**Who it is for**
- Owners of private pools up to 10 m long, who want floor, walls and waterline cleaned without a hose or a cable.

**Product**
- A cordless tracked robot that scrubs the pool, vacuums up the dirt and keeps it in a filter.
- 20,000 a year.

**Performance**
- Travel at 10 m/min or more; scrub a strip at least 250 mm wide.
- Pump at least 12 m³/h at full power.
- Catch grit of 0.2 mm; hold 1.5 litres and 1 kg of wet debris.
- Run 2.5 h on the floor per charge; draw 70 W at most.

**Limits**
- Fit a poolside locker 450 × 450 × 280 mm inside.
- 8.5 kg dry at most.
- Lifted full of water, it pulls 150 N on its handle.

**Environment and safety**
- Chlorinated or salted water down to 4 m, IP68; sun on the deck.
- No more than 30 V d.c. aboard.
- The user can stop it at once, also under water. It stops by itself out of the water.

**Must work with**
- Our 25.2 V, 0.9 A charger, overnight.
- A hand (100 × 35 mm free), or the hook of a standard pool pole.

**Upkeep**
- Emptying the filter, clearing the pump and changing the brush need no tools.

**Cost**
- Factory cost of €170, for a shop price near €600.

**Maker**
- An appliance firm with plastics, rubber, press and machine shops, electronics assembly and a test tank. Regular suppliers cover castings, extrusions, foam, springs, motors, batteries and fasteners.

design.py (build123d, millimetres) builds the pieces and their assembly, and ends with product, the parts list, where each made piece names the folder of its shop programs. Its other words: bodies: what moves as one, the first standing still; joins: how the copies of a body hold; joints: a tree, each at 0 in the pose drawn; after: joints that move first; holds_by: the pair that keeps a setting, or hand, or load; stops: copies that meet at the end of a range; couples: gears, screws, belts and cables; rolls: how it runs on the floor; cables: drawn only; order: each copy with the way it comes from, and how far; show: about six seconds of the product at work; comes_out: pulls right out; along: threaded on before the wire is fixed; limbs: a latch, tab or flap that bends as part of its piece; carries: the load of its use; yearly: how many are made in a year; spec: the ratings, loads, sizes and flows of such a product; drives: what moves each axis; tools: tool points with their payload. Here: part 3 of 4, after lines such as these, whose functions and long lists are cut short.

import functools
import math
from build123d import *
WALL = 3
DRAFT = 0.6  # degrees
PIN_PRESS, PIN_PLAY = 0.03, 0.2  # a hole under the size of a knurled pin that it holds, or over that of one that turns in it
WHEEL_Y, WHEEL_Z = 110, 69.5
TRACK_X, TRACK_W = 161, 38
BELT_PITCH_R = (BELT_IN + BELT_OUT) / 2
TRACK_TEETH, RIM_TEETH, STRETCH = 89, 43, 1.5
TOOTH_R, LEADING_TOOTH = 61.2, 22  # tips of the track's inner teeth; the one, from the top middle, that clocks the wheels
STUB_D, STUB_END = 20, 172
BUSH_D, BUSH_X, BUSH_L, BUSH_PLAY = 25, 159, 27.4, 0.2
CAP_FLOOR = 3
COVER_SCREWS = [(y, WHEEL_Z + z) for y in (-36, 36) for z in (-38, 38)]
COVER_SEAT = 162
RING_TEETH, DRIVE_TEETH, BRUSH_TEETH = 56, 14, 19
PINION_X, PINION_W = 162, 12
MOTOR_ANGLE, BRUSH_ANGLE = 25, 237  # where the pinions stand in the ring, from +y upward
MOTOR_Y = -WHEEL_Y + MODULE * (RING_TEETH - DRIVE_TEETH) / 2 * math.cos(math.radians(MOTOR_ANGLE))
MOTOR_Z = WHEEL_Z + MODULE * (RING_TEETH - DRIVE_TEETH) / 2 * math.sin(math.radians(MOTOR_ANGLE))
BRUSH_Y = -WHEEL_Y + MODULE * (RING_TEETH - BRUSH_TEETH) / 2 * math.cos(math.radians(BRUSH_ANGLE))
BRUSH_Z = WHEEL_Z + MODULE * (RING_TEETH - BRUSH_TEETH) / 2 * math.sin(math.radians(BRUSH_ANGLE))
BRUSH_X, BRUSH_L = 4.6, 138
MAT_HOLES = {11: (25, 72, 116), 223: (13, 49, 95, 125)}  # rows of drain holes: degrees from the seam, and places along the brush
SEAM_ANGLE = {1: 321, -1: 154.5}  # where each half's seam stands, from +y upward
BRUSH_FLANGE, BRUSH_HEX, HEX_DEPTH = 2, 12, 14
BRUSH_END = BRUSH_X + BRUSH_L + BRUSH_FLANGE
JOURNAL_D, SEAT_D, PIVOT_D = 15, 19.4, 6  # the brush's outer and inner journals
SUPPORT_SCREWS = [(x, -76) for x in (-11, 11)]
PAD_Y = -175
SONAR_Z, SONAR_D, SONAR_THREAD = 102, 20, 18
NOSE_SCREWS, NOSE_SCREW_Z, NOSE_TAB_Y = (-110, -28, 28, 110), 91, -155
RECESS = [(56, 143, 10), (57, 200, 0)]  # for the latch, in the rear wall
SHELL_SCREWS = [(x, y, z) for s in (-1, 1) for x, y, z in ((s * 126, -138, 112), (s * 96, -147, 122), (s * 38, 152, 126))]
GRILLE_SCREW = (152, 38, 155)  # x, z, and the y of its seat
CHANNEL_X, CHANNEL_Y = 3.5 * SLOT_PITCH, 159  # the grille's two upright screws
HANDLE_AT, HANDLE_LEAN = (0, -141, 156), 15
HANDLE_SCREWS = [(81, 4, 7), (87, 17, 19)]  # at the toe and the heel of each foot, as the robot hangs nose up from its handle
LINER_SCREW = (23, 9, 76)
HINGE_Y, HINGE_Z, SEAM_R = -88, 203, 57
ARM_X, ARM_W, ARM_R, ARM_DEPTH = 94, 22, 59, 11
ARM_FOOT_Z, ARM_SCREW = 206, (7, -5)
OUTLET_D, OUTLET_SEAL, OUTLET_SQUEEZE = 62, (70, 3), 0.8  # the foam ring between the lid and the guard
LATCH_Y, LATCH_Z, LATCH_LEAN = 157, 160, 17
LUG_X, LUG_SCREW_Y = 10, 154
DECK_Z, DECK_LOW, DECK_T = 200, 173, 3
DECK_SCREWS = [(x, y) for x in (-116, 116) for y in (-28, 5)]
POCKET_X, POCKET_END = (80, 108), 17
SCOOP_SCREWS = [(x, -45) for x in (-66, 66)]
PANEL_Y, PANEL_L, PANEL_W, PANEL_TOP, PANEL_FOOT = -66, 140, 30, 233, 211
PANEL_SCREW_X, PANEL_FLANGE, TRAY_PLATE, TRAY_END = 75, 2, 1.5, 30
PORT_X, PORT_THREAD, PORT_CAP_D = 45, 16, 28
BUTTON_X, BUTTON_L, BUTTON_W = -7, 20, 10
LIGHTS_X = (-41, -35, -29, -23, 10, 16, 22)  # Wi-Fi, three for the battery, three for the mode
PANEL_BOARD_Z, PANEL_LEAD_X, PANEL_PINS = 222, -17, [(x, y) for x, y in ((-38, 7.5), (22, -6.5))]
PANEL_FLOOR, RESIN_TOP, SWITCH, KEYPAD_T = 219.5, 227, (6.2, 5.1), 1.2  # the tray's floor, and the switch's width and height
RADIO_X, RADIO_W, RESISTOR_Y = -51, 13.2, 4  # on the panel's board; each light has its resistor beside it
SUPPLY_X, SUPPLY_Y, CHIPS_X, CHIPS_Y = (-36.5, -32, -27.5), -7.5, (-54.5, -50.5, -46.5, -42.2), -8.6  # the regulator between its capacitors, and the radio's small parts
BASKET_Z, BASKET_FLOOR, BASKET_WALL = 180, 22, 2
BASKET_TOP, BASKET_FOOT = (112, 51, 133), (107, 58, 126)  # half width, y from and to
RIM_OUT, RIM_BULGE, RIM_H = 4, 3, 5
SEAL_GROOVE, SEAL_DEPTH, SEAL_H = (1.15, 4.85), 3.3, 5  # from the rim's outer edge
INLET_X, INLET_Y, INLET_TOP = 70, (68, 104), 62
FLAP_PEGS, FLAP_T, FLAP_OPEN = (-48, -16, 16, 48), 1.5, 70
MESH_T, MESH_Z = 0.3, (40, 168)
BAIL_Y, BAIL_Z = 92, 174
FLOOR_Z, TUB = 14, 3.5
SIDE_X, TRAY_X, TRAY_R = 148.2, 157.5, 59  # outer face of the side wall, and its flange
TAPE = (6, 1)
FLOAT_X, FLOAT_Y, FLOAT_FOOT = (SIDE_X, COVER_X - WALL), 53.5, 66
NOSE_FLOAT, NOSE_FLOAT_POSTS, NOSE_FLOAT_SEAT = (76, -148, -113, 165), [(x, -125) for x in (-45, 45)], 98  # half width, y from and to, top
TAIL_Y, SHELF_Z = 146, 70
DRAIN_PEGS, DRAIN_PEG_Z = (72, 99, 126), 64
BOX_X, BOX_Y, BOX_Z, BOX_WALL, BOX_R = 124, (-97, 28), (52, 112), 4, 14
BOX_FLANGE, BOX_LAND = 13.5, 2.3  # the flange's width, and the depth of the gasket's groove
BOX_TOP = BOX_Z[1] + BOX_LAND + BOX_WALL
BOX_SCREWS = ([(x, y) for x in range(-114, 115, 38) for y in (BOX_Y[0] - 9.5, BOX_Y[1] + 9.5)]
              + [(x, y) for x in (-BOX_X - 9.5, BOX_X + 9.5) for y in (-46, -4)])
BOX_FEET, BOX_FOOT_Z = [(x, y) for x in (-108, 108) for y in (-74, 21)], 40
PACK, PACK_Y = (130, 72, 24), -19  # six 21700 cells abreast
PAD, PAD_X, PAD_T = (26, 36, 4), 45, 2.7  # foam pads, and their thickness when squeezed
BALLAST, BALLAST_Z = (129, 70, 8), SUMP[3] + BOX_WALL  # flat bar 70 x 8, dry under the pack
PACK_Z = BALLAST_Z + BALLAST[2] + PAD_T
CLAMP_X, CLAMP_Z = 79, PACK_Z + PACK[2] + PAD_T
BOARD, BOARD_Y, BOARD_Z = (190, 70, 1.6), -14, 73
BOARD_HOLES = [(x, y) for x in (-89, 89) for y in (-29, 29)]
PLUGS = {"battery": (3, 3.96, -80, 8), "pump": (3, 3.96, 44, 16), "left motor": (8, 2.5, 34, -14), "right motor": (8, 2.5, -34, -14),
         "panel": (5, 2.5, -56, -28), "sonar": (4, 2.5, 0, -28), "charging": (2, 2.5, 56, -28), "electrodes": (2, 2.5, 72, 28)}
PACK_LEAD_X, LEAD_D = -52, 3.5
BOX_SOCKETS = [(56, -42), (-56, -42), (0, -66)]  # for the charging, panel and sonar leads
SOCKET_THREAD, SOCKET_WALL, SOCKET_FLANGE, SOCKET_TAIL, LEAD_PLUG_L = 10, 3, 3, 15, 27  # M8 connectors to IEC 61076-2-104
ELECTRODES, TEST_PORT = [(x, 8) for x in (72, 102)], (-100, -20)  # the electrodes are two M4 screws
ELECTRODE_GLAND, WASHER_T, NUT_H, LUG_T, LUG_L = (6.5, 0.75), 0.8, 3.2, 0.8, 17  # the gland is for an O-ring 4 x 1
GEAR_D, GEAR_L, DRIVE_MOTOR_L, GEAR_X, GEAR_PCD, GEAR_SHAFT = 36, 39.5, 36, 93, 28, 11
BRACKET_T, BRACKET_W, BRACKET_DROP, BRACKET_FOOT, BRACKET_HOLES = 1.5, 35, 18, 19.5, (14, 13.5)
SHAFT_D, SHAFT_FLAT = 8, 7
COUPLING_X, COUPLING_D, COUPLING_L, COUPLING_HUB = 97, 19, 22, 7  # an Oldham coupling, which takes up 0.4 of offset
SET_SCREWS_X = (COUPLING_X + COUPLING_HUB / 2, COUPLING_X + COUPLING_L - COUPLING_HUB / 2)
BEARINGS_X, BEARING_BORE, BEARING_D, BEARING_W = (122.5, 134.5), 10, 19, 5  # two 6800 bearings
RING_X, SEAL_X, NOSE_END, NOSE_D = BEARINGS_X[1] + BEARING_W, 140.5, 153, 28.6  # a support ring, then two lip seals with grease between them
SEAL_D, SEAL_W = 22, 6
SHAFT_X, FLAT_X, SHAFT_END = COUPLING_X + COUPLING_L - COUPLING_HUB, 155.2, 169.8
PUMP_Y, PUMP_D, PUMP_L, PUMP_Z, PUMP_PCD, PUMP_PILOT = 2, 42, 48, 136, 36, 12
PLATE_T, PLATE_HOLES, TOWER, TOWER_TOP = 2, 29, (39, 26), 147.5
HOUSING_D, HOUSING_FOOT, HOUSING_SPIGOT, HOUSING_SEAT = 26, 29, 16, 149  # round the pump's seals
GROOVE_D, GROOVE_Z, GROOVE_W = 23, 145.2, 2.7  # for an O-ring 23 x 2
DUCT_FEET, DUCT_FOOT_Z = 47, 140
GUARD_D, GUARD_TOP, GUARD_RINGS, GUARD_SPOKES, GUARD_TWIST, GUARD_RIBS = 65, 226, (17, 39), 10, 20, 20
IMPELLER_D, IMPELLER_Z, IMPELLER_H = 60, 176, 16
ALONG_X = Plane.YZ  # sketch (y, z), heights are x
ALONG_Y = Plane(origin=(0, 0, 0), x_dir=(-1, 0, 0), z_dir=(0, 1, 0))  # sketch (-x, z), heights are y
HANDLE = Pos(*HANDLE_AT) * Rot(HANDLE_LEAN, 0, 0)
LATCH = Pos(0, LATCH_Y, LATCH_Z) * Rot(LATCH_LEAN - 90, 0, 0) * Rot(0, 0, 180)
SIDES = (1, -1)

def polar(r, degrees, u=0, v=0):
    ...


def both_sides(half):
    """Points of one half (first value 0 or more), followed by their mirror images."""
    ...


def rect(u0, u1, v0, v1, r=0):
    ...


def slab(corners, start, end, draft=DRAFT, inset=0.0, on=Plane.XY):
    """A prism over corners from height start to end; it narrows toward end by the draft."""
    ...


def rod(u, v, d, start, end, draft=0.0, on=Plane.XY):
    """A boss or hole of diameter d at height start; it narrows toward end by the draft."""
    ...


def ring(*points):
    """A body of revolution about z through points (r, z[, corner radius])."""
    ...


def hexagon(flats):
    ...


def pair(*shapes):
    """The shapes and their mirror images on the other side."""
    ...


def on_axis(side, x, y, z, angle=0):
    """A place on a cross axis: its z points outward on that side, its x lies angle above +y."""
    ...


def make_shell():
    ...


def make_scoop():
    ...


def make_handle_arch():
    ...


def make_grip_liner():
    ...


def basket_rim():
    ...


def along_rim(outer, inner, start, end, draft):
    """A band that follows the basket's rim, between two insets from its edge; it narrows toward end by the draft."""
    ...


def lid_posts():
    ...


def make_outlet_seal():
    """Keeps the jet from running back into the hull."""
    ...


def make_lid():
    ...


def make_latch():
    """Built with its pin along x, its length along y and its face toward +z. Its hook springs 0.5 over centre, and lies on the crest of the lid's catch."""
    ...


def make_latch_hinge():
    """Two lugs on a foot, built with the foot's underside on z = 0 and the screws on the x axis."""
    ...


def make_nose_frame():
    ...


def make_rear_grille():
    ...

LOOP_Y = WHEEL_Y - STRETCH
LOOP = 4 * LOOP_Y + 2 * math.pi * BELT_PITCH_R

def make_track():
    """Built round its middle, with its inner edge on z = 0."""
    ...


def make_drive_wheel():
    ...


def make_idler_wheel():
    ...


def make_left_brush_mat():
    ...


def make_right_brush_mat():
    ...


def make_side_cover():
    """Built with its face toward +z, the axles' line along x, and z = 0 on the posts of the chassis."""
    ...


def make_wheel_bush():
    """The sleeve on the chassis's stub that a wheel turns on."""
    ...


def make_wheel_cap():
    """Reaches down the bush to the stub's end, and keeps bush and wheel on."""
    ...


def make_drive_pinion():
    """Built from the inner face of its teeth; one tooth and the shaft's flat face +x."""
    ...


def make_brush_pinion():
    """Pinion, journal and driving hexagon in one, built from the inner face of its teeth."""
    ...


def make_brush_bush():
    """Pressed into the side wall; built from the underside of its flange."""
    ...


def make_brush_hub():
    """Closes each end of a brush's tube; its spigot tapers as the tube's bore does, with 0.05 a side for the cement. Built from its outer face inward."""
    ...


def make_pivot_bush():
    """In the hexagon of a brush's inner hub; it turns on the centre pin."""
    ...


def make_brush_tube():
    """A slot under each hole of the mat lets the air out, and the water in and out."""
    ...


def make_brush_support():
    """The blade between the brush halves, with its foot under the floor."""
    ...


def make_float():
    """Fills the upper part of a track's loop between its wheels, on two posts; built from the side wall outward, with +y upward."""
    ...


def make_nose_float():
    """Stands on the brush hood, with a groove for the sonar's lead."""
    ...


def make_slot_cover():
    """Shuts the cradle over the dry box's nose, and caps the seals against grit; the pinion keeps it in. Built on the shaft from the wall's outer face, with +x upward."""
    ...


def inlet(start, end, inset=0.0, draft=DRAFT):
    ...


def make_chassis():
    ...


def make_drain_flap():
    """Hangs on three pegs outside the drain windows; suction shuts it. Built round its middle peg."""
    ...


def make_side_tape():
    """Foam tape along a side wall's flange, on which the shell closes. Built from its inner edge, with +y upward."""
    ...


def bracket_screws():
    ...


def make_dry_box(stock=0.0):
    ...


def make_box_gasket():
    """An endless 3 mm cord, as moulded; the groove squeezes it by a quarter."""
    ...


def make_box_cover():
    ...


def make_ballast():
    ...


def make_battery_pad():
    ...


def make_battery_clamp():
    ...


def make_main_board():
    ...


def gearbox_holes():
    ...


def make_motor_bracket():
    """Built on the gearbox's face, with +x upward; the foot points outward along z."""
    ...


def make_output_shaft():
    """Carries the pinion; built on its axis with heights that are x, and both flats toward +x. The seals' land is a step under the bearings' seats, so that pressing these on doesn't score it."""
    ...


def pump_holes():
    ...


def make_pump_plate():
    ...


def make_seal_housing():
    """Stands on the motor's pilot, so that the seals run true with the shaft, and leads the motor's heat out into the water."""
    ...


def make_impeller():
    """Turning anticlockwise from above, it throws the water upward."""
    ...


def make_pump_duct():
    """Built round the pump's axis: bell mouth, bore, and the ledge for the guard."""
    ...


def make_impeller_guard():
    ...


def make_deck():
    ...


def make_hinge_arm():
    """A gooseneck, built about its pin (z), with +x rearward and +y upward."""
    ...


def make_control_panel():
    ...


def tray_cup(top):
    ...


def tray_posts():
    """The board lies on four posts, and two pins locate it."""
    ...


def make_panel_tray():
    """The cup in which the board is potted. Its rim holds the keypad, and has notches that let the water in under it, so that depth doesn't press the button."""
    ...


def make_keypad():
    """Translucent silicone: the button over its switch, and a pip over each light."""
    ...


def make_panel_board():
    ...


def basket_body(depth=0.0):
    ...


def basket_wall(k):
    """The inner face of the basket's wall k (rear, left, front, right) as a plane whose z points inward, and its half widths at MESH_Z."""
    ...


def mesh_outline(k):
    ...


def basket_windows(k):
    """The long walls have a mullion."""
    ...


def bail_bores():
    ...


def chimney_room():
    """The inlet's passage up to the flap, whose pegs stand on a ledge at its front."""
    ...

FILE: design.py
def make_basket():
    """It is moulded round its four meshes, which lie flush in its walls."""
    x, front, _ = BASKET_TOP
    with BuildPart() as basket:
        add(basket_body())
        add(slab(basket_rim(), BASKET_Z, BASKET_Z - RIM_H))
        add(pair(slab(rect(BAIL_Y - 3.4, BAIL_Y + 3.4, BAIL_Z - 3.4, BASKET_Z - 1, 2), x - 1, x + RIM_OUT, on=ALONG_X)))  # the bail's pivots
        add(pair(slab(rect(52, 60, BAIL_Z - 5, BAIL_Z - 3), front + 1, front - 8, on=ALONG_Y)))  # and its rests
        add([slab(rect(-0.9, 0.9, -4, basket_wall(k)[2] + 8.5), -1, -BASKET_WALL - 2.4, 1, on=basket_wall(k)[0]) for k in (0, 2)])  # a rib on each mullion
        add([basket_body(BASKET_WALL), along_rim(*SEAL_GROOVE, BASKET_Z, BASKET_Z - SEAL_DEPTH, 1)], mode=Mode.SUBTRACT)
        add(inlet(BASKET_FLOOR + 1, INLET_TOP, -BASKET_WALL, 3))
        add([rod(u, INLET_Y[0] + 5, 4, INLET_TOP, INLET_TOP + 4, 1.5) for u in FLAP_PEGS])
        add([slab(mesh_outline(k), -MESH_T, 0.3, 0, on=basket_wall(k)[0]) for k in range(4)], mode=Mode.SUBTRACT)
        add([*chimney_room(), *bail_bores(), *(w for k in range(4) for w in basket_windows(k))], mode=Mode.SUBTRACT)
    return basket.part


def mesh_panel(k):
    """Woven polyester mesh of 180 microns, which the water passes; it is drawn as a plain sheet."""
    with BuildPart() as panel:
        add(slab(mesh_outline(k), -MESH_T, 0, 0))
    return panel.part


def make_long_mesh():
    return mesh_panel(0)


def make_side_mesh():
    return mesh_panel(1)


def make_lid_seal():
    """Soft EPDM sponge, 0.3 wider than its groove in the basket's rim. The lid's skirt presses on it with about 40 N, and it is the spring of the latch. Built from its underside."""
    outer, inner = SEAL_GROOVE
    with BuildPart() as seal:
        add(along_rim(outer - 0.15, inner + 0.15, SEAL_H, 0, 1))
    return seal.part


def make_inlet_flap():
    """The water lifts it, and it keeps the debris in. Built on its row of pegs."""
    with BuildPart() as flap:
        add(slab(rect(-INLET_X, INLET_X, -5, INLET_Y[1] - INLET_Y[0] - 5, 3), 0, FLAP_T, 0))
        add([rod(u, 0, 3.6, 0, FLAP_T) for u in FLAP_PEGS], mode=Mode.SUBTRACT)
    return flap.part


def make_bail():
    """The basket's folding handle, built about its pivots' line (x)."""
    x, front = BASKET_TOP[0] + RIM_OUT + 0.4, BASKET_TOP[1] - RIM_OUT - 1.2 - BAIL_Y
    plan = rect(-x, x, front, 40, 13)
    with BuildPart() as bail:
        add([slab(plan, 0, z, DRAFT, -3) for z in (-3, 3)])
        add(slab(both_sides([(74, front - 1, 0), (71, front - 7.8, 2)]), 0, 3))  # the grip
        add([slab(plan, 0, z, -DRAFT) for z in (-4, 4)], mode=Mode.SUBTRACT)
        add(slab([(-80, -5), (3.8, -5), (3.8, 5), (-80, 5)], -130, 130, 0, on=ALONG_X), mode=Mode.INTERSECT)
        add(rod(0, 0, 3 + PIN_PLAY, -130, 130, on=ALONG_X), mode=Mode.SUBTRACT)
    return bail.part


# ======== bought parts


def screw(d, long, head, high, point):
    """A pan head screw with a cross recess."""
    with BuildPart() as body:
        add(ring((0, -long), (d / 2 - 0.5 * min(point, 0.8 * d), -long), (d / 2, point - long), (d / 2, 0), (head / 2, 0), (head / 2, 0.55 * high), (0.33 * head, high), (0, high)))
        add([Rot(0, 0, turn) * slab(rect(-0.27 * head, 0.27 * head, -0.12 * d, 0.12 * d), 0.4 * high, high + 1, 0) for turn in (0, 90)], mode=Mode.SUBTRACT)
    return body.part


def make_tapping_screw(d, long):
    return screw(d, long, round(1.9 * d, 1), round(0.83 * d, 1), 0.8 * d)


def make_machine_screw(d, long):
    """ISO 7045."""
    return screw(d, long, {3: 5.6, 4: 8}[d], {3: 2.4, 4: 3.1}[d], 0.12 * d)


def make_set_screw():
    with BuildPart() as body:
        add(ring((0, -5), (1.55, -5), (2, -4.5), (2, 0), (0, 0)))
        add(slab(hexagon(2), -2, 1, 0), mode=Mode.SUBTRACT)
    return body.part


def make_knurled_pin(d, long, start, end):
    """Knurled from start to end. The knurl's crests stand 0.2 over d and bite into the plastic; only its grooves are drawn."""
    with BuildPart() as pin:
        Cylinder(d / 2, long, align=(Align.CENTER, Align.CENTER, Align.MIN))
        chamfer(pin.edges().filter_by(GeomType.CIRCLE), d / 10)
        add([Rot(0, 0, 30 * k) * slab([(d / 2 - 0.15, 0), (d / 2 + 0.1, -0.25), (d / 2 + 0.1, 0.25)], start, end, 0) for k in range(12)], mode=Mode.SUBTRACT)
    return pin.part


def make_annulus(bore, d, high):
    """Washers and bearing rings."""
    with BuildPart() as body:
        with BuildSketch():
            Circle(d / 2)
            Circle(bore / 2, mode=Mode.SUBTRACT)
        extrude(amount=high)
    return body.part


def make_o_ring(bore, cord):
    with BuildPart() as body:
        Torus((bore + cord) / 2, cord / 2)
    return body.part


def make_hex_nut():
    """ISO 4032 M4."""
    with BuildPart() as nut:
        add(ring((2, 0), (3.5, 0), (4.1, 0.4), (4.1, NUT_H - 0.4), (3.5, NUT_H), (2, NUT_H)))
        add(slab(hexagon(7), 0, NUT_H, 0), mode=Mode.INTERSECT)
    return nut.part


def make_lug():
    """Crimped ring terminal for M4, from z = 0 downward, with its barrel toward -y."""
    with BuildPart() as lug:
        add([rod(0, 0, 8, 0, -LUG_T), slab(rect(-1.8, 1.8, -8, 0), 0, -LUG_T, 0), rod(0, -1.6, 4.2, -7, -LUG_L, on=ALONG_Y)])
        add(rod(0, 0, 4.3, 1, -2), mode=Mode.SUBTRACT)
    return lug.part


def make_flap_clip():
    """Push-on retainer for a 4 mm peg, with six teeth."""
    with BuildPart() as clip:
        add(ring((1.93, 0), (4.5, 0), (4.5, 0.3), (1.93, 0.3)))
        add([Rot(0, 0, 60 * k) * slab(rect(0, 3.4, -0.3, 0.3), -1, 1, 0) for k in range(6)], mode=Mode.SUBTRACT)
    return clip.part


def make_lip_seal():
    """Rotary shaft seal 8 x 22 x 6; its open side, with the spring, faces +z and the water."""
    r, h, w = SHAFT_D / 2, (SEAL_D + 0.25 - SHAFT_D) / 2, SEAL_W  # its rubber coat is 0.25 over the bore
    section = [(0.93, 0), (1, 0.1), (1, 0.9), (0.93, 1), (0.76, 1), (0.72, 0.95), (0.72, 0.28), (0.3, 0.28), (0.25, 0.42), (0.3, 0.56), (0.41, 0.62), (0.36, 0.88),
               (0.3, 0.95), (0.23, 0.95), (0, 0.72), (0.205, 0.28), (0.22, 0)]
    with BuildPart() as seal:
        add(ring(*((r + a * h, b * w) for a, b in section)))
    return seal.part


def make_gearmotor():
    """36 mm planetary gearhead on a brushless motor with Hall sensors; its face on z = 0."""
    r, end = GEAR_D / 2, -GEAR_L - DRIVE_MOTOR_L
    with BuildPart() as motor:
        add(ring((0, end), (r - 2, end), (r - 2, end + 5), (r - 0.1, end + 5), (r - 0.1, -GEAR_L - 0.5), (r - 0.6, -GEAR_L), (r, -GEAR_L + 0.5), (r, -0.4), (r - 0.4, 0), (11, 0), (11, 2.5), (0, 2.5)))
        add([rod(0, 0, SHAFT_D + 0.2, -7, 3), *(rod(u, v, 3, -7, 1) for u, v in gearbox_holes())], mode=Mode.SUBTRACT)
    return motor.part


def motor_shaft(long, flat):
    with BuildPart() as shaft:
        add(ring((0, -7), (SHAFT_D / 2, -7), (SHAFT_D / 2, long - 0.4), (SHAFT_D / 2 - 0.4, long), (0, long)))
        add(slab(rect(SHAFT_FLAT - SHAFT_D / 2, SHAFT_D, -5, 5), long - flat, long + 1, 0), mode=Mode.SUBTRACT)
    return shaft.part


def make_gearmotor_shaft():
    return motor_shaft(GEAR_SHAFT, COUPLING_HUB + 1)


def make_coupling():
    """Oldham coupling with both set screws toward +x; its two hubs and the disc between them are drawn as one."""
    r, hub, long = COUPLING_D / 2, COUPLING_HUB, COUPLING_L
    with BuildPart() as coupling:
        add(ring((SHAFT_D / 2, 0), (r - 0.3, 0), (r, 0.3), (r, hub), (r - 0.3, hub), (r - 0.3, long - hub), (r, long - hub), (r, long - 0.3), (r - 0.3, long), (SHAFT_D / 2, long)))
        add([rod(0, x - COUPLING_X, 4, 0, r + 1, on=ALONG_X) for x in SET_SCREWS_X], mode=Mode.SUBTRACT)
    return coupling.part


def make_pump_motor():
    """42 mm brushless motor; its face on z = 0."""
    r = PUMP_D / 2
    with BuildPart() as motor:
        add(ring((0, -PUMP_L), (r, -PUMP_L, 2), (r, -PUMP_L + 8), (r - 0.4, -PUMP_L + 8), (r - 0.4, -8), (r, -8), (r, 0, 0.5), (PUMP_PILOT / 2, 0), (PUMP_PILOT / 2, 3), (PUMP_PILOT / 2 - 0.5, 3.5), (0, 3.5)))
        add([rod(0, 0, SHAFT_D + 0.2, -7, 4), *(rod(u, v, 3, -6, 1) for u, v in pump_holes())], mode=Mode.SUBTRACT)
    return motor.part


PUMP_SHAFT = IMPELLER_Z + 12 - PUMP_Z


def make_pump_motor_shaft():
    with BuildPart() as shaft:
        add(motor_shaft(PUMP_SHAFT, 12))
        add(rod(0, 0, 4, PUMP_SHAFT - 10, PUMP_SHAFT + 1), mode=Mode.SUBTRACT)
    return shaft.part


def make_battery_pack():
    """Six 21700 cells abreast in shrink sleeve, with the protection board on top."""
    long, wide, high = PACK
    with BuildPart() as pack:
        add(slab(rect(-long / 2, long / 2, 0, high, 10), -wide / 2, wide / 2, 0, on=ALONG_Y))
        add([rod(21.5 * k, z, 8, -wide, wide, on=ALONG_Y) for k in range(-2, 3) for z in (-3, high + 3)], mode=Mode.SUBTRACT)
    return pack.part

def plug_size(ways, pitch):
    """Length, width and height of a JST XH (2.5) or VH (3.96) header."""
    return ((ways - 1) * pitch + 4.9, 5.8, 7) if pitch < 3 else (ways * pitch + 1.8, 8.5, 9.5)


def make_header(ways, pitch):
    long, wide, high = plug_size(ways, pitch)
    with BuildPart() as header:
        Box(long, wide, high, align=(Align.CENTER, Align.CENTER, Align.MIN))
        add([slab(rect(0.8 - long / 2, long / 2 - 0.8, 0.8 - wide / 2, wide / 2 - 0.8), 2, high, 0), slab(rect(-1, 1, -wide, 0), 3, high, 0)], mode=Mode.SUBTRACT)  # with its keyway
    return header.part


def make_plug(ways, pitch):
    long, wide, high = plug_size(ways, pitch)
    with BuildPart() as plug:
        add([slab(rect(0.8 - long / 2, long / 2 - 0.8, 0.78 - wide / 2, wide / 2 - 0.78), 2, high + 3, 0), slab(rect(-0.9, 0.9, -wide / 2, 0), 3.2, high + 3, 0)])
    return plug.part


def make_nut(thread, flats, high):
    """From z = 0 downward."""
    with BuildPart() as nut:
        add(slab(hexagon(flats), 0, -high, 0))
        add(rod(0, 0, thread, 1, -high - 1), mode=Mode.SUBTRACT)
    return nut.part


def make_box_socket():
    """M8 panel socket; its flange, with a sealing ring under it, stands on z = 0."""
    r = SOCKET_THREAD / 2
    with BuildPart() as socket:
        add(ring((0, -SOCKET_TAIL), (2.5, -SOCKET_TAIL), (2.5, -12), (r, -12), (r, 0), (6.5, 0), (6.5, SOCKET_FLANGE, 0.4), (4, SOCKET_FLANGE), (4, -4), (0, -4)))
    return socket.part


def make_lead_plug():
    """M8 plug, moulded onto its lead; built on the socket's flange."""
    with BuildPart() as plug:
        add(ring((0, -6.5), (3.6, -6.5), (4, -6), (4, 0), (5, 0), (5, 4.5), (4.2, 4.5), (4.2, 5), (4.8, 5), (4.6, 17), (2.9, LEAD_PLUG_L), (0, LEAD_PLUG_L)))
        add([rod(*polar(5.1, 30 * k), 0.8, 0.6, 4) for k in range(12)], mode=Mode.SUBTRACT)
    return plug.part


def make_sonar():
    """Potted transducer with its bezel on z = 0."""
    r = SONAR_THREAD / 2
    with BuildPart() as sonar:
        add(ring((0, -22), (r - 2, -22), (r - 2, -14), (r, -14), (r, 0), (SONAR_D / 2, 0), (SONAR_D / 2, 1, 0.5), (r - 1, 1), (r - 1.4, 0.6), (0, 0.6)))
    return sonar.part


TETHER_T, CAP_FOOT, CAP_TOP, PORT_BOOT = 1.2, 2.9, 13, 28


def make_charging_socket():
    """Built on the panel's top; the tether's ring lies under its flange. A boot, moulded over its back and its lead, seals the contacts from behind."""
    r = PORT_THREAD / 2
    with BuildPart() as socket:
        add(ring((0, -PORT_BOOT), (2.8, -PORT_BOOT), (6.5, -19), (6.5, -14), (r, -14), (r, TETHER_T), (10, TETHER_T), (10, CAP_FOOT), (r, CAP_FOOT), (r, 10), (6, 10), (6, 2), (0, 2)))
        add([rod(u, 0, 2, 1, 8) for u in (-2.5, 2.5)])
    return socket.part


def make_charging_cap():
    r = PORT_CAP_D / 2
    with BuildPart() as cap:
        add(ring((PORT_THREAD / 2, CAP_FOOT), (r, CAP_FOOT), (r, CAP_TOP, 1.5), (3, CAP_TOP), (3, CAP_TOP + 2.4), (6, CAP_TOP + 2.4), (5, CAP_TOP + 4.6, 1), (0, CAP_TOP + 4.6), (0, 10), (PORT_THREAD / 2, 10)))
        add([rod(*polar(r + 0.4, 20 * k), 2.6, 0, CAP_TOP + 1) for k in range(18)], mode=Mode.SUBTRACT)
    return cap.part


def make_cap_tether():
    """A strap with a ring at each end, which loops out toward +x."""
    z = CAP_TOP + 0.8
    line = Edge.make_spline([Vector(x, 0, v) for x, v in ((5, z + 0.6), (12, z + 1.5), (22, z + 4.5), (31, z - 1), (30, 5), (20, 0.9), (10, 0.6))], [(1, 0, 0), (-1, 0, 0)])
    with BuildPart() as tether:
        with BuildSketch(Plane(origin=line @ 0, x_dir=(0, 1, 0), z_dir=line % 0)):
            Rectangle(5, 1)
        sweep(path=line)
        add([ring((3.1, z), (6.5, z), (6.5, z + TETHER_T), (3.1, z + TETHER_T)), ring((PORT_THREAD / 2, 0), (11, 0), (11, TETHER_T), (PORT_THREAD / 2, TETHER_T))])
    return tether.part


def make_potting():
    """Clear resin, poured round the panel's board up to the shoulder of its switch. The rooms of the parts in it are plain boxes."""
    parts = [(RADIO_X - 2.7, 0, 16.6, RADIO_W, 2.7), (BUTTON_X, 0, SWITCH[0], SWITCH[0], SWITCH[1]), (BUTTON_X, 0, 8.6, 5, 0.4), (SUPPLY_X[1], SUPPLY_Y, 3.6, 2.9, 1.2),
             *((x, SUPPLY_Y, 1, 2.5, 0.8) for x in SUPPLY_X[::2]), *((x, CHIPS_Y, 2.5, 1, 0.8) for x in CHIPS_X), *((x, y, 1, 2.5, 0.9) for x in LIGHTS_X for y in (0, RESISTOR_Y))]
    with BuildPart() as resin:
        add(tray_cup(RESIN_TOP))
        add([Pos(0, PANEL_Y, PANEL_BOARD_Z) * make_panel_board(), *tray_posts(), rod(PANEL_LEAD_X, PANEL_Y, LEAD_D + 0.1, PANEL_FOOT, PANEL_BOARD_Z)], mode=Mode.SUBTRACT)
        add([Pos(x, PANEL_Y + y, PANEL_BOARD_Z + 1.6) * slab(rect(-long / 2, long / 2, -wide / 2, wide / 2), -0.5, high, 0) for x, y, long, wide, high in parts], mode=Mode.SUBTRACT)
    return resin.part


# ======== places

WHEEL_ANGLE = 90 + math.degrees((LEADING_TOOTH * LOOP / TRACK_TEETH - LOOP_Y) / BELT_PITCH_R)
UNDER = Rot(180, 0, 0)  # a screw that is driven upward
BEHIND = Rot(-90, 0, 0)  # a screw that is driven forward
PANEL = Pos(PORT_X, PANEL_Y, PANEL_TOP)
SONAR = Pos(0, PAD_Y, SONAR_Z) * Rot(90, 0, 0)
PUMP = Pos(0, PUMP_Y, 0)
BOARD_TOP = BOARD_Z + BOARD[2]
LUG_Z = BOX_TOP - BOX_WALL - WASHER_T - NUT_H


def meshed(teeth, stands):
    """The angle, nearest to upright, at which a pinion that stands there in the ring has its teeth in the ring's gaps."""
    angle, step = stands + (WHEEL_ANGLE - stands) * RING_TEETH / teeth, 360 / teeth
    return angle + step * round((90 - angle) / step)


def on_motor(side, x):
    return on_axis(side, x, MOTOR_Y, MOTOR_Z, 90)


def on_shaft(side, x):
    return on_axis(side, x, MOTOR_Y, MOTOR_Z, meshed(DRIVE_TEETH, MOTOR_ANGLE))


def on_brush(side, x):
    return on_axis(side, x, BRUSH_Y, BRUSH_Z, meshed(BRUSH_TEETH, BRUSH_ANGLE))


def on_stubs(x):
    """Left front, left rear, right front, right rear."""
    return [on_axis(s, x, y, WHEEL_Z) for s in SIDES for y in (-WHEEL_Y, WHEEL_Y)]


def on_board(lead):
    return Pos(PLUGS[lead][2], BOARD_Y + PLUGS[lead][3], BOARD_TOP)


if __name__ == "__main__":
    tapping = functools.cache(make_tapping_screw)
    track, side_cover, block, drive_wheel, idler_wheel = make_track(), make_side_cover(), make_float(), make_drive_wheel(), make_idler_wheel()
    wheel_bush, wheel_cap, drive_pinion, brush_pinion = make_wheel_bush(), make_wheel_cap(), make_drive_pinion(), make_brush_pinion()
    brush_bush, brush_hub, pivot_bush, brush_tube = make_brush_bush(), make_brush_hub(), make_pivot_bush(), make_brush_tube()
    arm, flap, clip, tape, coupling, pad = make_hinge_arm(), make_drain_flap(), make_flap_clip(), make_side_tape(), make_coupling(), make_battery_pad()
    bracket, output_shaft, gearmotor, gearmotor_shaft = make_motor_bracket(), make_output_shaft(), make_gearmotor(), make_gearmotor_shaft()
    long_mesh, side_mesh, lip_seal, slot_cover = make_long_mesh(), make_side_mesh(), make_lip_seal(), make_slot_cover()
    box_socket, lead_plug, box_nut = make_box_socket(), make_lead_plug(), make_nut(SOCKET_THREAD, 12, 2.5)
    m3x8, m3x6, m4x8, washer = make_machine_screw(3, 8), make_machine_screw(3, 6), make_machine_screw(4, 8), make_annulus(4.3, 9, WASHER_T)
    end_washers = [*(on_shaft(s, SHAFT_END + 0.2) for s in SIDES), PUMP * Pos(0, 0, IMPELLER_Z + 12.2)]
    assembly = Compound(children=[
        make_chassis(),  # Chassis-1
        make_shell(),  # Shell-1
        make_scoop(),  # Scoop-1
        make_nose_frame(),  # Nose frame-1
        make_rear_grille(),  # Rear grille-1
        make_deck(),  # Deck-1
        HANDLE * make_handle_arch(),  # Handle arch-1
        HANDLE * make_grip_liner(),  # Grip liner-1
        make_lid(),  # Lid-1
        PUMP * Pos(0, 0, GUARD_TOP - OUTLET_SQUEEZE) * make_outlet_seal(),  # Outlet seal-1
        *[on_axis(1, s * ARM_X, HINGE_Y, HINGE_Z) * arm for s in SIDES],  # Hinge arm
        *[on_axis(s, POCKET_X[0] - 3.5, HINGE_Y, HINGE_Z) * make_knurled_pin(4, 35, 31.5, 34.4) for s in SIDES],  # Hinge pin
        LATCH * make_latch(),  # Latch-1
        Pos(0, LUG_SCREW_Y, RECESS[0][1]) * make_latch_hinge(),  # Latch hinge-1
        on_axis(1, -16, LATCH_Y, LATCH_Z) * make_knurled_pin(3, 32, 29.4, 31.6),  # Latch pin-1
        make_control_panel(),  # Control panel-1
        make_keypad(),  # Keypad-1
        make_panel_tray(),  # Panel tray-1
        Pos(0, PANEL_Y, PANEL_BOARD_Z) * make_panel_board(),  # Panel board-1
        make_potting(),  # Potting-1
        PANEL * make_charging_socket(),  # Charging socket-1
        PANEL * make_charging_cap(),  # Charging cap-1
        PANEL * make_cap_tether(),  # Cap tether-1
        PANEL * Pos(0, 0, -2) * make_nut(PORT_THREAD, 19, 3),  # Socket nut-1
        SONAR * make_sonar(),  # Sonar-1
        SONAR * Pos(0, 0, -WALL) * make_nut(SONAR_THREAD, 22, 4),  # Sonar nut-1
        make_basket(),  # Basket-1
        *[basket_wall(k)[0] * long_mesh for k in (0, 2)],  # Long mesh
        *[basket_wall(k)[0] * side_mesh for k in (1, 3)],  # Side mesh
        Pos(0, 0, BASKET_Z - SEAL_DEPTH) * make_lid_seal(),  # Lid seal-1
        Pos(0, INLET_Y[0] + 5, INLET_TOP) * make_inlet_flap(),  # Inlet flap-1
        *[Pos(x, INLET_Y[0] + 5, INLET_TOP + FLAP_T) * clip for x in FLAP_PEGS],  # Inlet flap clip
        Pos(0, BAIL_Y, BAIL_Z) * make_bail(),  # Bail-1
        *[on_axis(s, BASKET_TOP[0] - 0.6, BAIL_Y, BAIL_Z) * make_knurled_pin(3, 8, 0.5, 4.4) for s in SIDES],  # Bail pin
        *[Pos(s * DRAIN_PEGS[1], TAIL_Y + FLAP_T, DRAIN_PEG_Z) * Rot(90, 0, 0) * flap for s in SIDES],  # Drain flap
        *[Pos(s * x, TAIL_Y + FLAP_T, DRAIN_PEG_Z) * BEHIND * clip for s in SIDES for x in DRAIN_PEGS],  # Drain flap clip
        *[on_axis(s, TRAY_X - TAPE[0], 0, WHEEL_Z, 90 - 90 * s) * tape for s in SIDES],  # Side tape
        *[on_axis(s, TRACK_X, 0, WHEEL_Z, 90 - 90 * s) * track for s in SIDES],  # Track
        *[on_axis(s, TRACK_X, -WHEEL_Y, WHEEL_Z, WHEEL_ANGLE) * drive_wheel for s in SIDES],  # Drive wheel
        *[on_axis(s, TRACK_X, WHEEL_Y, WHEEL_Z, 180 - WHEEL_ANGLE) * idler_wheel for s in SIDES],  # Idler wheel
        *[place * wheel_bush for place in on_stubs(BUSH_X)],  # Wheel bush
        *[place * wheel_cap for place in on_stubs(STUB_END)],  # Wheel cap
        *[on_axis(s, FLOAT_X[0], 0, WHEEL_Z, 90 - 90 * s) * block for s in SIDES],  # Float
        make_nose_float(),  # Nose float-1
        *[Pos(x, y, NOSE_FLOAT_SEAT) * make_annulus(3.7, 11, 0.8) for x, y in NOSE_FLOAT_POSTS],  # Float washer
        *[on_motor(s, SIDE_X) * slot_cover for s in SIDES],  # Slot cover
        *[on_axis(s, COVER_SEAT, 0, WHEEL_Z) * side_cover for s in SIDES],  # Side cover
        *[on_shaft(s, PINION_X) * drive_pinion for s in SIDES],  # Drive pinion
        *[on_brush(s, PINION_X) * brush_pinion for s in SIDES],  # Brush pinion
        *[on_brush(s, BUSH_X) * brush_bush for s in SIDES],  # Brush bush
        *[on_axis(s, BRUSH_X, BRUSH_Y, BRUSH_Z, SEAM_ANGLE[s] + (sum(MAT_HOLES) - 180) / 2) * brush_tube for s in SIDES],  # Brush tube
        *[on_brush(way * s, way * x) * brush_hub for s in SIDES for way, x in ((1, BRUSH_X - BRUSH_FLANGE), (-1, BRUSH_END))],  # Brush hub
        *[on_brush(s, BRUSH_X - BRUSH_FLANGE) * pivot_bush for s in SIDES],  # Pivot bush
        on_axis(1, BRUSH_X, BRUSH_Y, BRUSH_Z, SEAM_ANGLE[1]) * make_left_brush_mat(),  # Left brush mat-1
        on_axis(-1, BRUSH_X, BRUSH_Y, BRUSH_Z, SEAM_ANGLE[-1]) * make_right_brush_mat(),  # Right brush mat-1
        make_brush_support(),  # Brush support-1
        on_brush(1, -12) * make_knurled_pin(PIVOT_D, 24, 10, 14),  # Brush pin-1
        make_dry_box(),  # Dry box-1
        Pos(0, 0, BOX_Z[1] + BOX_LAND / 2) * make_box_gasket(),  # Box gasket-1
        make_box_cover(),  # Box cover-1
        *[Pos(x, y, BOX_TOP) * make_machine_screw(4, 16) for x, y in ELECTRODES],  # Electrode
        *[Pos(x, y, BOX_TOP - ELECTRODE_GLAND[1] / 2) * make_o_ring(4, 1) for x, y in ELECTRODES],  # Electrode seal
        *[Pos(x, y, BOX_TOP - BOX_WALL - WASHER_T) * washer for x, y in ELECTRODES],  # Electrode washer
        *[Pos(x, y, z) * make_hex_nut() for z in (LUG_Z, LUG_Z - LUG_T - NUT_H) for x, y in ELECTRODES],  # Electrode nut
        *[Pos(x, y, LUG_Z) * make_lug() for x, y in ELECTRODES],  # Electrode lug
        Pos(*BOX_SOCKETS[0], BOX_TOP) * box_socket,  # Three-pin socket-1
        Pos(*BOX_SOCKETS[1], BOX_TOP) * box_socket,  # Five-pin socket-1
        Pos(*BOX_SOCKETS[2], BOX_TOP) * box_socket,  # Four-pin socket-1
        *[Pos(x, y, BOX_TOP - SOCKET_WALL) * box_nut for x, y in BOX_SOCKETS],  # Box socket nut
        Pos(*BOX_SOCKETS[0], BOX_TOP + SOCKET_FLANGE) * lead_plug,  # Three-pin plug-1
        Pos(*BOX_SOCKETS[1], BOX_TOP + SOCKET_FLANGE) * lead_plug,  # Five-pin plug-1
        Pos(*BOX_SOCKETS[2], BOX_TOP + SOCKET_FLANGE) * lead_plug,  # Four-pin plug-1
        Pos(*TEST_PORT, BOX_TOP - 0.1) * make_annulus(4.2, 9, 1),  # Port seal-1
        Pos(0, PACK_Y, BALLAST_Z) * make_ballast(),  # Ballast-1
        Pos(0, PACK_Y, PACK_Z) * make_battery_pack(),  # Battery pack-1
        *[Pos(s * PAD_X, PACK_Y, z - (PAD_T + PAD[2]) / 2) * pad for z in (PACK_Z, CLAMP_Z) for s in SIDES],  # Battery pad
        Pos(0, PACK_Y, CLAMP_Z) * make_battery_clamp(),  # Battery clamp-1
        Pos(0, BOARD_Y, BOARD_Z) * make_main_board(),  # Main board-1
        *[on_board(lead) * make_header(3, 3.96) for lead in ("battery", "pump")],  # Power header
        *[on_board(lead) * make_header(8, 2.5) for lead in ("left motor", "right motor")],  # Motor header
        on_board("panel") * make_header(5, 2.5),  # Panel header-1
        on_board("sonar") * make_header(4, 2.5),  # Sonar header-1
        *[on_board(lead) * make_header(2, 2.5) for lead in ("charging", "electrodes")],  # Two-way header
        *[on_board(lead) * make_plug(3, 3.96) for lead in ("battery", "pump")],  # Power plug
        *[on_board(lead) * make_plug(8, 2.5) for lead in ("left motor", "right motor")],  # Motor plug
        on_board("panel") * make_plug(5, 2.5),  # Panel plug-1
        on_board("sonar") * make_plug(4, 2.5),  # Sonar plug-1
        *[on_board(lead) * make_plug(2, 2.5) for lead in ("charging", "electrodes")],  # Two-way plug
        *[on_motor(s, GEAR_X) * gearmotor for s in SIDES],  # Gearmotor
        *[on_shaft(s, GEAR_X) * gearmotor_shaft for s in SIDES],  # Gearmotor shaft
        *[on_motor(s, GEAR_X) * bracket for s in SIDES],  # Motor bracket
        *[on_shaft(s, COUPLING_X) * coupling for s in SIDES],  # Coupling
        *[on_shaft(s, 0) * output_shaft for s in SIDES],  # Output shaft
        *[on_shaft(s, x) * Pos(SHAFT_FLAT - SHAFT_D / 2 + 5) * Rot(0, 90, 0) * make_set_screw() for s in SIDES for x in SET_SCREWS_X],  # Set screw
        *[on_shaft(s, x) * make_annulus(BEARING_BORE, 12.9, BEARING_W) for s in SIDES for x in BEARINGS_X],  # Bearing inner ring
        *[on_shaft(s, x) * make_annulus(12.9, BEARING_D, BEARING_W) for s in SIDES for x in BEARINGS_X],  # Bearing outer ring
        *[on_motor(s, RING_X) * make_annulus(16.1, 21.85, SEAL_X - RING_X) for s in SIDES],  # Support ring
        *[on_motor(s, SEAL_X + k * SEAL_W) * lip_seal for s in SIDES for k in range(2)],  # Drive seal
        *[PUMP * Pos(0, 0, HOUSING_SEAT + k * SEAL_W) * lip_seal for k in range(2)],  # Pump seal
        PUMP * make_seal_housing(),  # Seal housing-1
        PUMP * Pos(0, 0, GROOVE_Z + GROOVE_W / 2) * make_o_ring(GROOVE_D, 2),  # Housing seal-1
        PUMP * Pos(0, 0, PUMP_Z) * make_pump_motor(),  # Pump motor-1
        PUMP * Pos(0, 0, PUMP_Z) * make_pump_motor_shaft(),  # Pump motor shaft-1
        PUMP * Pos(0, 0, PUMP_Z) * make_pump_plate(),  # Pump plate-1
        PUMP * Pos(0, 0, IMPELLER_Z) * make_impeller(),  # Impeller-1
        PUMP * make_pump_duct(),  # Pump duct-1
        PUMP * make_impeller_guard(),  # Impeller guard-1
        *[place * washer for place in end_washers],  # End washer
        *[place * Pos(0, 0, WASHER_T) * m4x8 for place in end_washers],  # End screw
        *[on_motor(s, GEAR_X) * Pos(u, v, BRACKET_T) * m3x8 for s in SIDES for u, v in gearbox_holes()],  # Gearmotor screw
        *[PUMP * Pos(u, v, PUMP_Z + PLATE_T) * m3x6 for u, v in pump_holes()],  # Pump motor screw
        *[Pos(x, y, MOTOR_Z - BRACKET_DROP + BRACKET_T) * tapping(2.9, 9.5) for x, y in bracket_screws()],  # Bracket screw
        *[Pos(x, BOARD_Y + y, BOARD_TOP) * tapping(2.9, 9.5) for x, y in BOARD_HOLES],  # Board screw
        *[Pos(s * CLAMP_X, PACK_Y, CLAMP_Z + 2.5) * tapping(2.9, 9.5) for s in SIDES],  # Clamp screw
        *[Pos(s * PLATE_HOLES, PUMP_Y, PUMP_Z) * UNDER * tapping(2.9, 9.5) for s in SIDES],  # Plate screw
        *[Pos(x, NOSE_TAB_Y + 2.5, NOSE_SCREW_Z) * BEHIND * tapping(2.9, 9.5) for x in NOSE_SCREWS],  # Nose screw
        *[Pos(s * GRILLE_SCREW[0], GRILLE_SCREW[2] + 2.5, GRILLE_SCREW[1]) * BEHIND * tapping(2.9, 9.5) for s in SIDES],  # Grille screw
        *[Pos(s * CHANNEL_X, CHANNEL_Y, SHELF_Z - 2.5) * UNDER * tapping(2.9, 9.5) for s in SIDES],  # Tongue screw
        *[Pos(x, y, FLOOR_Z - 3) * UNDER * tapping(2.9, 9.5) for x, y in SUPPORT_SCREWS],  # Support screw
        *[Pos(s * PANEL_SCREW_X, PANEL_Y, PANEL_FOOT - TRAY_PLATE) * UNDER * tapping(2.9, 9.5) for s in SIDES],  # Panel screw
        *[HANDLE * Pos(s * LINER_SCREW[0], LINER_SCREW[1], LINER_SCREW[2] - 2) * UNDER * tapping(2.9, 9.5) for s in SIDES],  # Liner screw
        *[Pos(s * LUG_X, LUG_SCREW_Y, RECESS[0][1] - WALL) * UNDER * tapping(2.9, 9.5) for s in SIDES],  # Latch hinge screw
        *[Pos(x, y, DECK_Z) * tapping(2.9, 13) for x, y in DECK_SCREWS],  # Deck screw
        *[Pos(x, y, DECK_Z - DECK_T) * UNDER * tapping(2.9, 13) for x, y in SCOOP_SCREWS],  # Scoop screw
        *[Pos(x, y, ARM_FOOT_Z) * UNDER * tapping(2.9, 13) for x, y in lid_posts()],  # Lid screw
        *[Pos(x, y, BOX_FOOT_Z - TUB) * UNDER * tapping(3.5, 13) for x, y in BOX_FEET],  # Box foot screw
        *[Pos(x, y, NOSE_FLOAT_SEAT + 0.8) * tapping(3.5, 13) for x, y in NOSE_FLOAT_POSTS],  # Float screw
        *[Pos(s * DUCT_FEET, PUMP_Y, DUCT_FOOT_Z + 2.5) * tapping(3.5, 13) for s in SIDES],  # Duct screw
        *[on_axis(s, COVER_SEAT + 2.5, y, z) * tapping(3.5, 13) for s in SIDES for y, z in COVER_SCREWS],  # Side cover screw
        *[Pos(x, y, BOX_TOP) * tapping(3.5, 16) for x, y in BOX_SCREWS],  # Box screw
        *[Pos(x, y, z - TUB) * UNDER * tapping(3.5, 16) for x, y, z in SHELL_SCREWS],  # Shell screw
        *[on_brush(s, BRUSH_END - HEX_DEPTH + 2.5) * tapping(3.5, 16) for s in SIDES],  # Brush screw
        Pos(*TEST_PORT, BOX_TOP + 0.8) * tapping(4.2, 9.5),  # Port screw-1
        *[place * tapping(4.2, 22) for place in on_stubs(STUB_END + CAP_FLOOR)],  # Wheel screw
        *[HANDLE * Pos(s * x, y, z - WALL) * UNDER * tapping(4.2, 19) for s in SIDES for x, y, z in HANDLE_SCREWS],  # Handle screw
    ])


# ======== the product

NAVY, BLUE, GREY, BLACK, WHITE = "#25283c plastic", "#1478c8 plastic", "#c3cbd2 plastic", "#17181c plastic", "#e9ecee plastic"
STEEL = "stainless steel"
MADE = {
    ("ASA", NAVY): ["Chassis", "Shell", "Nose frame", "Rear grille", "Handle arch", "Side cover"],
    ("ASA", BLUE): ["Scoop", "Grip liner", "Lid", "Latch"],
    ("ABS", BLACK): ["Deck", "Pump duct", "Control panel", "Panel tray"],
    ("PC-ABS", BLACK): ["Dry box", "Box cover"],
    ("acetal (POM)", BLUE): ["Hinge arm"],
    ("acetal (POM)", NAVY): ["Latch hinge", "Brush support"],
    ("acetal (POM)", GREY): ["Drive wheel", "Idler wheel"],
    ("acetal (POM)", WHITE): ["Drive pinion", "Brush pinion", "Wheel bush", "Wheel cap", "Brush bush", "Pivot bush", "Slot cover"],
    ("PP", "#c9d0d6 plastic"): ["Basket"],
    ("PET", "#8fa0ad plastic"): ["Long mesh", "Side mesh"],
    ("PP", BLACK): ["Impeller guard"],
    ("PP-GF30", BLACK): ["Impeller"],
    ("ABS", GREY): ["Brush hub", "Brush tube"],
    ("TPU", GREY): ["Track"],
    ("TPE", GREY): ["Left brush mat", "Right brush mat"],
    ("silicone", "black rubber"): ["Inlet flap", "Drain flap", "Box gasket"],
    ("silicone", WHITE): ["Keypad"],
    ("PBT-GF30", WHITE): ["Bail"],
    ("PBT-GF30", BLACK): ["Battery clamp"],
    ("foam", WHITE): ["Float", "Nose float"],  # rigid EPS
    ("foam", "#3a3d42 rubber"): ["Battery pad", "Lid seal", "Outlet seal"],  # soft EPDM sponge
    ("mild steel S235", "zinc steel"): ["Ballast"],
    ("galvanised steel DX51D", "zinc steel"): ["Motor bracket", "Pump plate"],
    ("stainless steel 316", STEEL): ["Output shaft", "Seal housing"],
    ("FR4", "green plastic"): ["Main board", "Panel board"],
}
STANDARD = {
    "TAPPING 2.9x9.5": ["Bracket screw", "Board screw", "Clamp screw", "Plate screw", "Nose screw", "Grille screw", "Tongue screw", "Support screw", "Panel screw", "Liner screw", "Latch hinge screw"],
    "TAPPING 2.9x13": ["Deck screw", "Scoop screw", "Lid screw"],
    "TAPPING 3.5x13": ["Box foot screw", "Float screw", "Duct screw", "Side cover screw"],
    "TAPPING 3.5x16": ["Box screw", "Shell screw", "Brush screw"],
    "TAPPING 4.2x9.5": ["Port screw"], "TAPPING 4.2x22": ["Wheel screw"], "TAPPING 4.2x19": ["Handle screw"],
    "ISO7045 M3x8 with locking patch": ["Gearmotor screw"], "ISO7045 M3x6 with locking patch": ["Pump motor screw"],
    "ISO7045 M4x8 with locking patch": ["End screw"], "ISO4026 M4x5 with locking patch": ["Set screw"],
    "ISO7045 M4x16": ["Electrode"], "ISO4032 M4": ["Electrode nut"], "ISO7089 M4": ["End washer", "Electrode washer"],
}
GEARMOTOR = "brushless planetary gear motor 36 mm, 18 V 12 W, 51:1, 110 rpm, 0.8 N m, 1.7 N m peak, with Hall sensors"
PUMP_MOTOR = "brushless motor 42 mm, 24 V 35 W, 2800 rpm"
CHARGING_PORT = "two-pin charging socket M16, overmoulded on its lead, IP68 front and back, 30 V 2 A, with tethered screw cap"
LIP_SEAL = "rotary shaft seal 8 x 22 x 6, pressure type for 2 bar, FKM with dust lip and stainless spring"
UP, DOWN, FORWARD, REARWARD = [0, 0, 1], [0, 0, -1], [0, -1, 0], [0, 1, 0]
HANDLE_UP = [0, *polar(1, 90 + HANDLE_LEAN)]
HAND = {1: "left", -1: "right"}
NUMBER = {1: 1, -1: 2}  # the copy on each side


def unit(name, material, finish, grams, threads=()):
    return {"bought": name, "material": material, "finish": finish, "grams": grams, **({"threads": list(threads)} if threads else {})}


def thread(male, d, pitch, start, end, at=(0, 0)):
    return {"male": male, "d": d, "pitch": pitch, "from": [*at, start], "to": [*at, end]}


def copies(name, count, first=1):
    return [f"{name}-{k}" for k in range(first, first + count)]


def sided(side, *names, each=1):
    """The copies of these pieces on that side."""
    return [copy for name in names for copy in copies(name, each, 1 + each * (NUMBER[side] - 1))]


def put(what, way=None, travel=30, **more):
    return {"put": [what] if isinstance(what, str) else what, **({"from": list(way), "travel": travel} if way else {}), **more}


def on_each_side(*steps):
    """Steps (piece, copies a side, travel) that come in from the left, then from the right."""
    return [put(sided(s, name, each=each), (s, 0, 0), travel) for s in SIDES for name, each, travel in steps]


def hinge(name, moves, at, axis=(1, 0, 0), on="frame", **more):
    return {"name": name, "type": "hinge", "on": on, "moves": moves, "at": list(at), "axis": list(axis), **more}


def lead(d, finish, *points):
    return {"d": d, "finish": finish, "through": [["frame", list(at), list(way)] for at, way in points]}


def plug_top(name, aside=0.0):
    ways, pitch, x, y = PLUGS[name]
    return x + aside, BOARD_Y + y, BOARD_TOP + plug_size(ways, pitch)[2] + 3


def lead_plug_top(k):
    return (*BOX_SOCKETS[k], BOX_TOP + SOCKET_FLANGE + LEAD_PLUG_L), DOWN


def socket_tail(k):
    return (*BOX_SOCKETS[k], BOX_TOP - SOCKET_TAIL), DOWN

def lug_end(k):
    x, y = ELECTRODES[k]
    return (x, y - LUG_L, LUG_Z - 1.6), FORWARD


def top_loop(s):
    """Slack with which the top is lifted far enough to unscrew its two plugs."""
    return [((s * 26, -86, 166), (0, -0.3, -1)), ((s * 46, -95, 136), (s, 0, 0)), ((s * 67, -92, 157), (0, 0.3, 1)), ((s * 62, -65, 180), (-0.2 * s, 1, 0))]


def cover_loop(s):
    """Slack with which the box's cover is lifted far enough to reach the board's plugs."""
    return [((s * 68, -43, 92), (s, 0, 0)), ((s * 98, -44, 96), (s, 0, 0)), ((s * 110, -32, 98), REARWARD), ((s * 98, -20, 100), (-s, 0, 0)), ((s * 68, -30, 100), (-s, -0.8, 0))]


def brush_steps(s):
    (tube,), (inner, outer) = sided(s, "Brush tube"), sided(s, "Brush hub", each=2)
    return {"group": f"{HAND[s]} brush", "steps": [put(tube), put(inner, (-s, 0, 0)), put(outer, (s, 0, 0)), put(sided(s, "Pivot bush"), (-s, 0, 0), 20)]}


def shaft_steps(s):
    """The shaft goes in with both bearings on it; the seals follow over a fitting sleeve, which covers the flat."""
    inner, outer = (list(rings) for rings in zip(sided(s, "Bearing outer ring", each=2), sided(s, "Bearing inner ring", each=2)))
    return [{"group": f"{HAND[s]} shaft", "steps": [put(sided(s, "Output shaft")), put(inner, (-s, 0, 0), 20), put(outer, (s, 0, 0), 40)]}, put(f"@{HAND[s]} shaft", (s, 0, 0), 50),
            *[put(copy, (s, 0, 0), 35) for copy in sided(s, "Support ring") + sided(s, "Drive seal", each=2)], put(sided(s, "Coupling"), path=[[-12 * s, 0, 0], [0, 0, 45]])]


def motor_steps(s):
    return [{"group": f"{HAND[s]} motor", "steps": [put(sided(s, "Gearmotor", "Gearmotor shaft")), put(sided(s, "Motor bracket"), (s, 0, 0)), put(sided(s, "Gearmotor screw", each=4), (s, 0, 0), 20)]},
            put(f"@{HAND[s]} motor", path=[[-17 * s, 0, 0], [0, 0, 60]]), put(sided(s, "Bracket screw", each=2), UP, 60),
            put(sided(s, "Set screw", each=2), [0, *polar(1, meshed(DRIVE_TEETH, MOTOR_ANGLE))], 30)]


def track_steps(s):
    return [{"group": f"{HAND[s]} track", "steps": [put(sided(s, "Track")), put(sided(s, "Drive wheel"), (s, 0, 0), 45), put(sided(s, "Idler wheel"), (-s, 0, 0), 45)]}, put(f"@{HAND[s]} track", (s, 0, 0), 40)]


HEADERS = [(f"{kind} header-{k + 1}", f"{kind} plug-{k + 1}") for kind, count in (("Power", 2), ("Motor", 2), ("Panel", 1), ("Sonar", 1), ("Two-way", 2)) for k in range(count)]
M8_CODES = {"Three": "A", "Five": "B", "Four": "A"}  # no plug fits another's socket
MOTOR_END = GEAR_X - GEAR_L - DRIVE_MOTOR_L
PACK_LEAD_Y, PUMP_LEAD_Z = BOARD_Y + BOARD[1] / 2 - 13, PUMP_Z - 28

product = {
    "name": "Cordless tracked pool cleaning robot",
    "yearly": 20000,
    "pieces": {
        **{name: {"folder": name.lower().replace(" ", "_"), "material": material, "finish": finish} for (material, finish), names in MADE.items() for name in names},
        **{name: {"bought": size, "material": "stainless steel 316", "finish": STEEL} for size, names in STANDARD.items() for name in names},
        **{f"Bearing {name} ring": {"bought": "BEARING 6800", "material": "stainless steel 440C", "finish": STEEL} for name in ("inner", "outer")},
        "Output shaft": {"folder": "output_shaft", "material": "stainless steel 316", "finish": STEEL, "threads": [thread(False, 4, 0.7, SHAFT_END, SHAFT_END - 10)]},
        "Coupling": unit("Oldham coupling 19 x 22, bores 8 and 8, 1.7 N m", "aluminium with an acetal disc", "aluminium", 12, (
            {"male": False, "d": 4, "pitch": 0.7, "from": [COUPLING_D / 2, 0, x - COUPLING_X], "to": [SHAFT_D / 2, 0, x - COUPLING_X]} for x in SET_SCREWS_X)),
        "Gearmotor": unit(GEARMOTOR, "steel", "zinc steel", 320, (thread(False, 3, 0.5, 0, -7, at) for at in gearbox_holes())),
        "Gearmotor shaft": unit(GEARMOTOR, "steel", "steel", 7),
        "Pump motor": unit(PUMP_MOTOR, "steel", "black paint", 400, (thread(False, 3, 0.5, 0, -6, at) for at in pump_holes())),
        "Pump motor shaft": unit(PUMP_MOTOR, "stainless steel 316", STEEL, 22, [thread(False, 4, 0.7, PUMP_SHAFT, PUMP_SHAFT - 10)]),
        "Battery pack": unit("lithium-ion pack 6S1P 21700, 22.2 V 4.5 Ah, with protection board and thermistor", "lithium cells", "#2f62b5 plastic", 500),
        "Drive seal": unit(LIP_SEAL, "rubber FKM", "black rubber", 4),
        "Pump seal": unit(LIP_SEAL, "rubber FKM", "black rubber", 4),
        **{name: {"bought": f"ORING {size}", "material": "rubber EPDM", "finish": "black rubber"} for name, size in (("Housing seal", "23x2"), ("Electrode seal", "4x1"))},
        "Electrode lug": unit("cable lug with a 4.3 eye, crimped on its wire", "tinned copper", "zinc steel", 0.6),
        "Side tape": unit("self-adhesive EPDM foam tape 6 x 1, cut to length", "foam", "black rubber", 0.4),
        **{f"{flap} flap clip": unit("push-on retaining clip for a 4 mm peg", "stainless spring steel 301", STEEL, 0.1) for flap in ("Drain", "Inlet")},
        "Port seal": unit("sealing washer 4.2 x 9 x 1, EPDM", "rubber EPDM", "black rubber", 0.1),
        **{f"{pins}-pin socket": unit(f"panel socket M8 {code}, {pins.lower()} pins, front mount M10 x 0.75, IP68, 30 V 3 A", "stainless steel 316", STEEL, 6.3,
                                      [thread(True, SOCKET_THREAD, 0.75, 0, -12), thread(False, 8, 1, SOCKET_FLANGE, -4)]) for pins, code in M8_CODES.items()},
        **{f"{pins}-pin plug": unit(f"moulded plug M8 {code}, {pins.lower()} pins, on its lead, IP68, 30 V 3 A", "TPU with gold-plated brass contacts", BLACK, 5, [thread(True, 8, 1, 0, -6.5)]) for pins, code in M8_CODES.items()},
        "Box socket nut": unit("lock nut M10 x 0.75", "stainless steel 316", STEEL, 1, [thread(False, SOCKET_THREAD, 0.75, 0, -2.5)]),
        **{name: unit(f"knurled pin {size}, stainless", "stainless steel 316", STEEL, grams) for name, size, grams in (
            ("Hinge pin", "4 x 35", 3.5), ("Latch pin", "3 x 32", 1.8), ("Bail pin", "3 x 8", 0.4), ("Brush pin", "6 x 24", 5.4))},
        "Float washer": unit("large washer ISO 7093 M3.5, 11 x 0.8", "stainless steel 316", STEEL, 0.5),
        "Support ring": unit("support ring DIN 988 16 x 22 x 1", "steel", "steel", 1.4),
        "Sonar": unit("underwater ultrasonic ranger M18, 5 V, potted, with lead", "ABS", "#14507e plastic", 12, [thread(True, SONAR_THREAD, 1, 0, -14)]),
        "Sonar nut": unit("lock nut M18 x 1", "PA6", BLACK, 0.8, [thread(False, SONAR_THREAD, 1, 0, -4)]),
        "Charging socket": unit(CHARGING_PORT, "PA6", BLACK, 10, [thread(True, PORT_THREAD, 1, 0, -14)]),
        "Charging cap": unit(CHARGING_PORT, "PA6", NAVY, 6),
        "Cap tether": unit(CHARGING_PORT, "silicone", "black rubber", 0.8),
        "Socket nut": unit("lock nut M16 x 1", "PA6", BLACK, 0.4, [thread(False, PORT_THREAD, 1, 0, -3)]),
        "Potting": unit("clear polyurethane potting resin", "polyurethane resin", "clear", 13),
        **{f"{kind} {half}": unit(f"JST {series} {half}, {ways} ways, {amps} A", "PA6 with tinned brass contacts", WHITE, round(0.15 * ways * (2 if series == "VH" else 1), 1))
           for kind, series, ways, amps in (("Power", "VH", 3, 10), ("Motor", "XH", 8, 3), ("Panel", "XH", 5, 3), ("Sonar", "XH", 4, 3), ("Two-way", "XH", 2, 3)) for half in ("header", "plug")},
    },
    "bodies": {
        "frame": ["Chassis-1"],
        **{f"{HAND[s]} front wheel": sided(s, "Drive wheel") for s in SIDES},
        **{f"{HAND[s]} rear wheel": sided(s, "Idler wheel") for s in SIDES},
        **{f"{HAND[s]} shaft": sided(s, "Output shaft", "Gearmotor shaft", "Coupling", "Drive pinion", "End washer", "End screw") + sided(s, "Set screw", "Bearing inner ring", each=2) for s in SIDES},
        **{f"{HAND[s]} brush": [f"{HAND[s].title()} brush mat-1", *sided(s, "Brush tube", "Pivot bush", "Brush pinion", "Brush screw"), *sided(s, "Brush hub", each=2)] for s in SIDES},
        "impeller": ["Pump motor shaft-1", "Impeller-1", "End washer-3", "End screw-3"],
        "lid": ["Lid-1", "Outlet seal-1", *copies("Hinge arm", 2), *copies("Lid screw", 4)],
        "latch": ["Latch-1", "Latch pin-1"],
        "guard": ["Impeller guard-1"],
        "basket": ["Basket-1", "Lid seal-1", *copies("Long mesh", 2), *copies("Side mesh", 2), "Inlet flap-1", *copies("Inlet flap clip", 4), *copies("Bail pin", 2)],
        "bail": ["Bail-1"],
    },
